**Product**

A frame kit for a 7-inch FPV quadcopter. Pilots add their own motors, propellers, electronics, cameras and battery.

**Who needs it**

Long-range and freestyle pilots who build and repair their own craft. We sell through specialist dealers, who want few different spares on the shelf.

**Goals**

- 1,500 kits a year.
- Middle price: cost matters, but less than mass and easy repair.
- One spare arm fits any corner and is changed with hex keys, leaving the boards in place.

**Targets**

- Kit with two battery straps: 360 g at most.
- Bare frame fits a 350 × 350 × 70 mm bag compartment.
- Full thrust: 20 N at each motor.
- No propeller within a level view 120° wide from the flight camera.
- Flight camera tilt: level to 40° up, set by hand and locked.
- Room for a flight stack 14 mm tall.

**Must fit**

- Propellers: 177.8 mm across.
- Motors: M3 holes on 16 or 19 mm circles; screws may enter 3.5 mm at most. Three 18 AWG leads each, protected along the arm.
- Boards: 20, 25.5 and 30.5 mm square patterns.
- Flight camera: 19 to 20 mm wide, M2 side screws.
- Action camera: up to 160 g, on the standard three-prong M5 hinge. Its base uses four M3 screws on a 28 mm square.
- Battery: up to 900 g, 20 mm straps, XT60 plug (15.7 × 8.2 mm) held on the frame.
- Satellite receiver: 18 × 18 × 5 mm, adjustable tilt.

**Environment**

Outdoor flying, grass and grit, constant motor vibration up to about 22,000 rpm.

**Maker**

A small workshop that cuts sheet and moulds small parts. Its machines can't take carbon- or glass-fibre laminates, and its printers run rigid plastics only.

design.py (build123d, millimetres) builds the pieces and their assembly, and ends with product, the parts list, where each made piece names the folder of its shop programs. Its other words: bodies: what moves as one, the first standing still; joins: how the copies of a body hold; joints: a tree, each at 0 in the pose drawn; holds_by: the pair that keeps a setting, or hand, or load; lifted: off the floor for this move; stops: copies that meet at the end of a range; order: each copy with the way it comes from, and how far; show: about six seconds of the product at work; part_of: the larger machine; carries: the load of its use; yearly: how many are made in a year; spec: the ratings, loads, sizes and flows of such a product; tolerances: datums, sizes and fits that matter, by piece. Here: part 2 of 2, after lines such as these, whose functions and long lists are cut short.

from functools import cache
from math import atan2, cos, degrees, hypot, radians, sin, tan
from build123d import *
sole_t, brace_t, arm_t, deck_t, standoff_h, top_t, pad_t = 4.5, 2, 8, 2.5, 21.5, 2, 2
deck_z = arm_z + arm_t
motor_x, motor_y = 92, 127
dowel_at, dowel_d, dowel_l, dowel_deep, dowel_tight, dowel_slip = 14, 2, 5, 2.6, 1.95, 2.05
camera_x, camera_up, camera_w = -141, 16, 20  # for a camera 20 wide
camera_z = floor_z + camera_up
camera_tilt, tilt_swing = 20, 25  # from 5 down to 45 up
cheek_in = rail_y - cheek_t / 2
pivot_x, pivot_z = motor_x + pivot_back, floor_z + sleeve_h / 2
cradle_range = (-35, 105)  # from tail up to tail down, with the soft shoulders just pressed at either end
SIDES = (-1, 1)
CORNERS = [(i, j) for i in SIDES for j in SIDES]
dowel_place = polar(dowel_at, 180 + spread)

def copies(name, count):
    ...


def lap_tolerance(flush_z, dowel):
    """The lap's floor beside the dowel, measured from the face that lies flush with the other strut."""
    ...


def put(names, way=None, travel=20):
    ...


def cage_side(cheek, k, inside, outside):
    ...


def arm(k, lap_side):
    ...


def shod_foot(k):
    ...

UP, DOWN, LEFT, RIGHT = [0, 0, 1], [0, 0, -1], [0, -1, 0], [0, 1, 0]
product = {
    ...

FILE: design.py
    "joints": [
        # The buyer's camera joins both inserts into one axis; without it each turns alone
        {"name": "left camera tilt", "type": "hinge", "on": "frame", "moves": "left camera pivot", "at": [camera_x, -cheek_in, camera_z], "axis": [0, 1, 0],
         "range": [-tilt_swing, tilt_swing], "holds_by": ["Camera insert-1", "Insert plate-1"]},
        {"name": "right camera tilt", "type": "hinge", "on": "frame", "moves": "right camera pivot", "at": [camera_x, cheek_in, camera_z], "axis": [0, 1, 0],
         "range": [-tilt_swing, tilt_swing], "holds_by": ["Camera insert-2", "Insert plate-2"]},
        # Hanging straight down, the cradle reaches just below the feet.
        {"name": "receiver tilt", "type": "hinge", "on": "frame", "moves": "cradle", "at": [pivot_x, 0, pivot_z], "axis": [0, 1, 0],
         "range": cradle_range, "lifted": True, "holds_by": ["Tail cradle-1", "Tail bracket-1"]},
    ],
    "stops": [
        *[{"joint": "left camera tilt", "at": way * tilt_swing, "between": ["Camera screw-1", "Insert plate-1"]} for way in SIDES],
        *[{"joint": "right camera tilt", "at": way * tilt_swing, "between": ["Camera screw-3", "Insert plate-2"]} for way in SIDES],
        *[{"joint": "receiver tilt", "at": end, "between": ["Tail cradle-1", "Tail bracket-1"]} for end in cradle_range],
    ],
    "tolerances": {"Diagonal strut": lap_tolerance(arm_t, dowel_place), "Cross strut": lap_tolerance(0, Vector(-dowel_at, 0))},
    "order": [
        *[arm(k, UP if i == j else DOWN) for k, (i, j) in enumerate(CORNERS, 1)],
        *[shod_foot(k) for k in range(1, 5)],
        {"group": "deck", "steps": [
            put(["Deck-1"]),
            put(copies("Stack screw", 4), DOWN, 25),
            put(copies("Stack nut", 4), UP, 25),
            put(copies("Stack nut", 8)[4:], UP),
            put(["Receiver tray-1"], UP),
            put(copies("Tray screw", 4), DOWN)]},
        # The root screws stand on their heads in a nest, and all else drops over them: each dowelled arm is located by its two.
        put(copies("Root screw", 8)),
        put(["Centre brace-1", *copies("End brace", 2)], UP),
        *[put([f"@arm {k}"], UP) for k in range(1, 5)],
        put(["@deck"], UP),
        put(copies("Standoff", 6) + copies("Tail standoff", 2), UP),
        put(copies("Board screw", 4), DOWN),
        *[put([f"@foot {k}"], DOWN) for k in range(1, 5)],
        put(copies("Motor screw", 16), DOWN),
        put(copies("Wire tube", 4), UP),
        {"group": "left side", "steps": cage_side("Left cheek-1", 1, RIGHT, LEFT)},
        {"group": "right side", "steps": cage_side("Right cheek-1", 2, LEFT, RIGHT)},
        put(["@left side"], UP, 40),
        put(["@right side"], UP, 40),
        put(copies("Cheek screw", 4), DOWN),
        put(["Cage tie-1"], UP),
        put(["Tie screw-1"], LEFT),
        put(["Tie screw-2"], RIGHT),
        {"group": "tail holder", "steps": [
            put(["Tail cradle-1"]),
            put(["Brass insert-1"], LEFT), put(["Brass insert-2"], RIGHT),
            put(["Tail bracket-1"], LEFT), put(["Tail bracket-2"], RIGHT),
            put(["Pivot screw-1"], LEFT), put(["Pivot screw-2"], RIGHT)]},
        put(["@tail holder"], UP, 30),
        {"group": "top", "steps": [
            put(["Top plate-1"]),
            put(["Battery pad-1", "Plug socket-1"], UP),
            put(["Plug keeper-1"], DOWN),
            put(copies("Socket screw", 2), UP)]},
        put(["@top"], UP, 30),
        put(copies("Top screw", 6), UP),
        {"group": "mount", "steps": [put(["Camera mount-1"]), put(copies("Mount sleeve", 4), DOWN)]},
        put(["@mount"], UP),
        put(copies("Front mount screw", 2) + copies("Rear mount screw", 2), UP),
    ],
    "show": [
        {"move": {"left camera tilt": tilt_swing, "right camera tilt": tilt_swing, "receiver tilt": camera_tilt + tilt_swing}, "seconds": 2},
        {"move": {"left camera tilt": -camera_tilt, "right camera tilt": -camera_tilt, "receiver tilt": cradle_range[0]}, "seconds": 2.5},
        {"move": {"left camera tilt": 0, "right camera tilt": 0, "receiver tilt": 0}, "seconds": 1.5},
    ],
    "carries": [{"on": ["Battery pad-1"], "newtons": 9}, {"on": ["Camera mount-1"], "newtons": 1.6}],  # a 900 g battery and a 160 g camera
    "spec": {
        "grams": 328,
        "mates": [["Deck-1", "holes 30.5"], ["Camera mount-1", "holes 28"]],
        "loads": [{"on": f"Diagonal strut-{k + 1}", "newtons": 20, "way": UP, "at": [i * motor_x, j * motor_y, deck_z]} for k, (i, j) in enumerate(CORNERS)],  # full thrust
    },
}
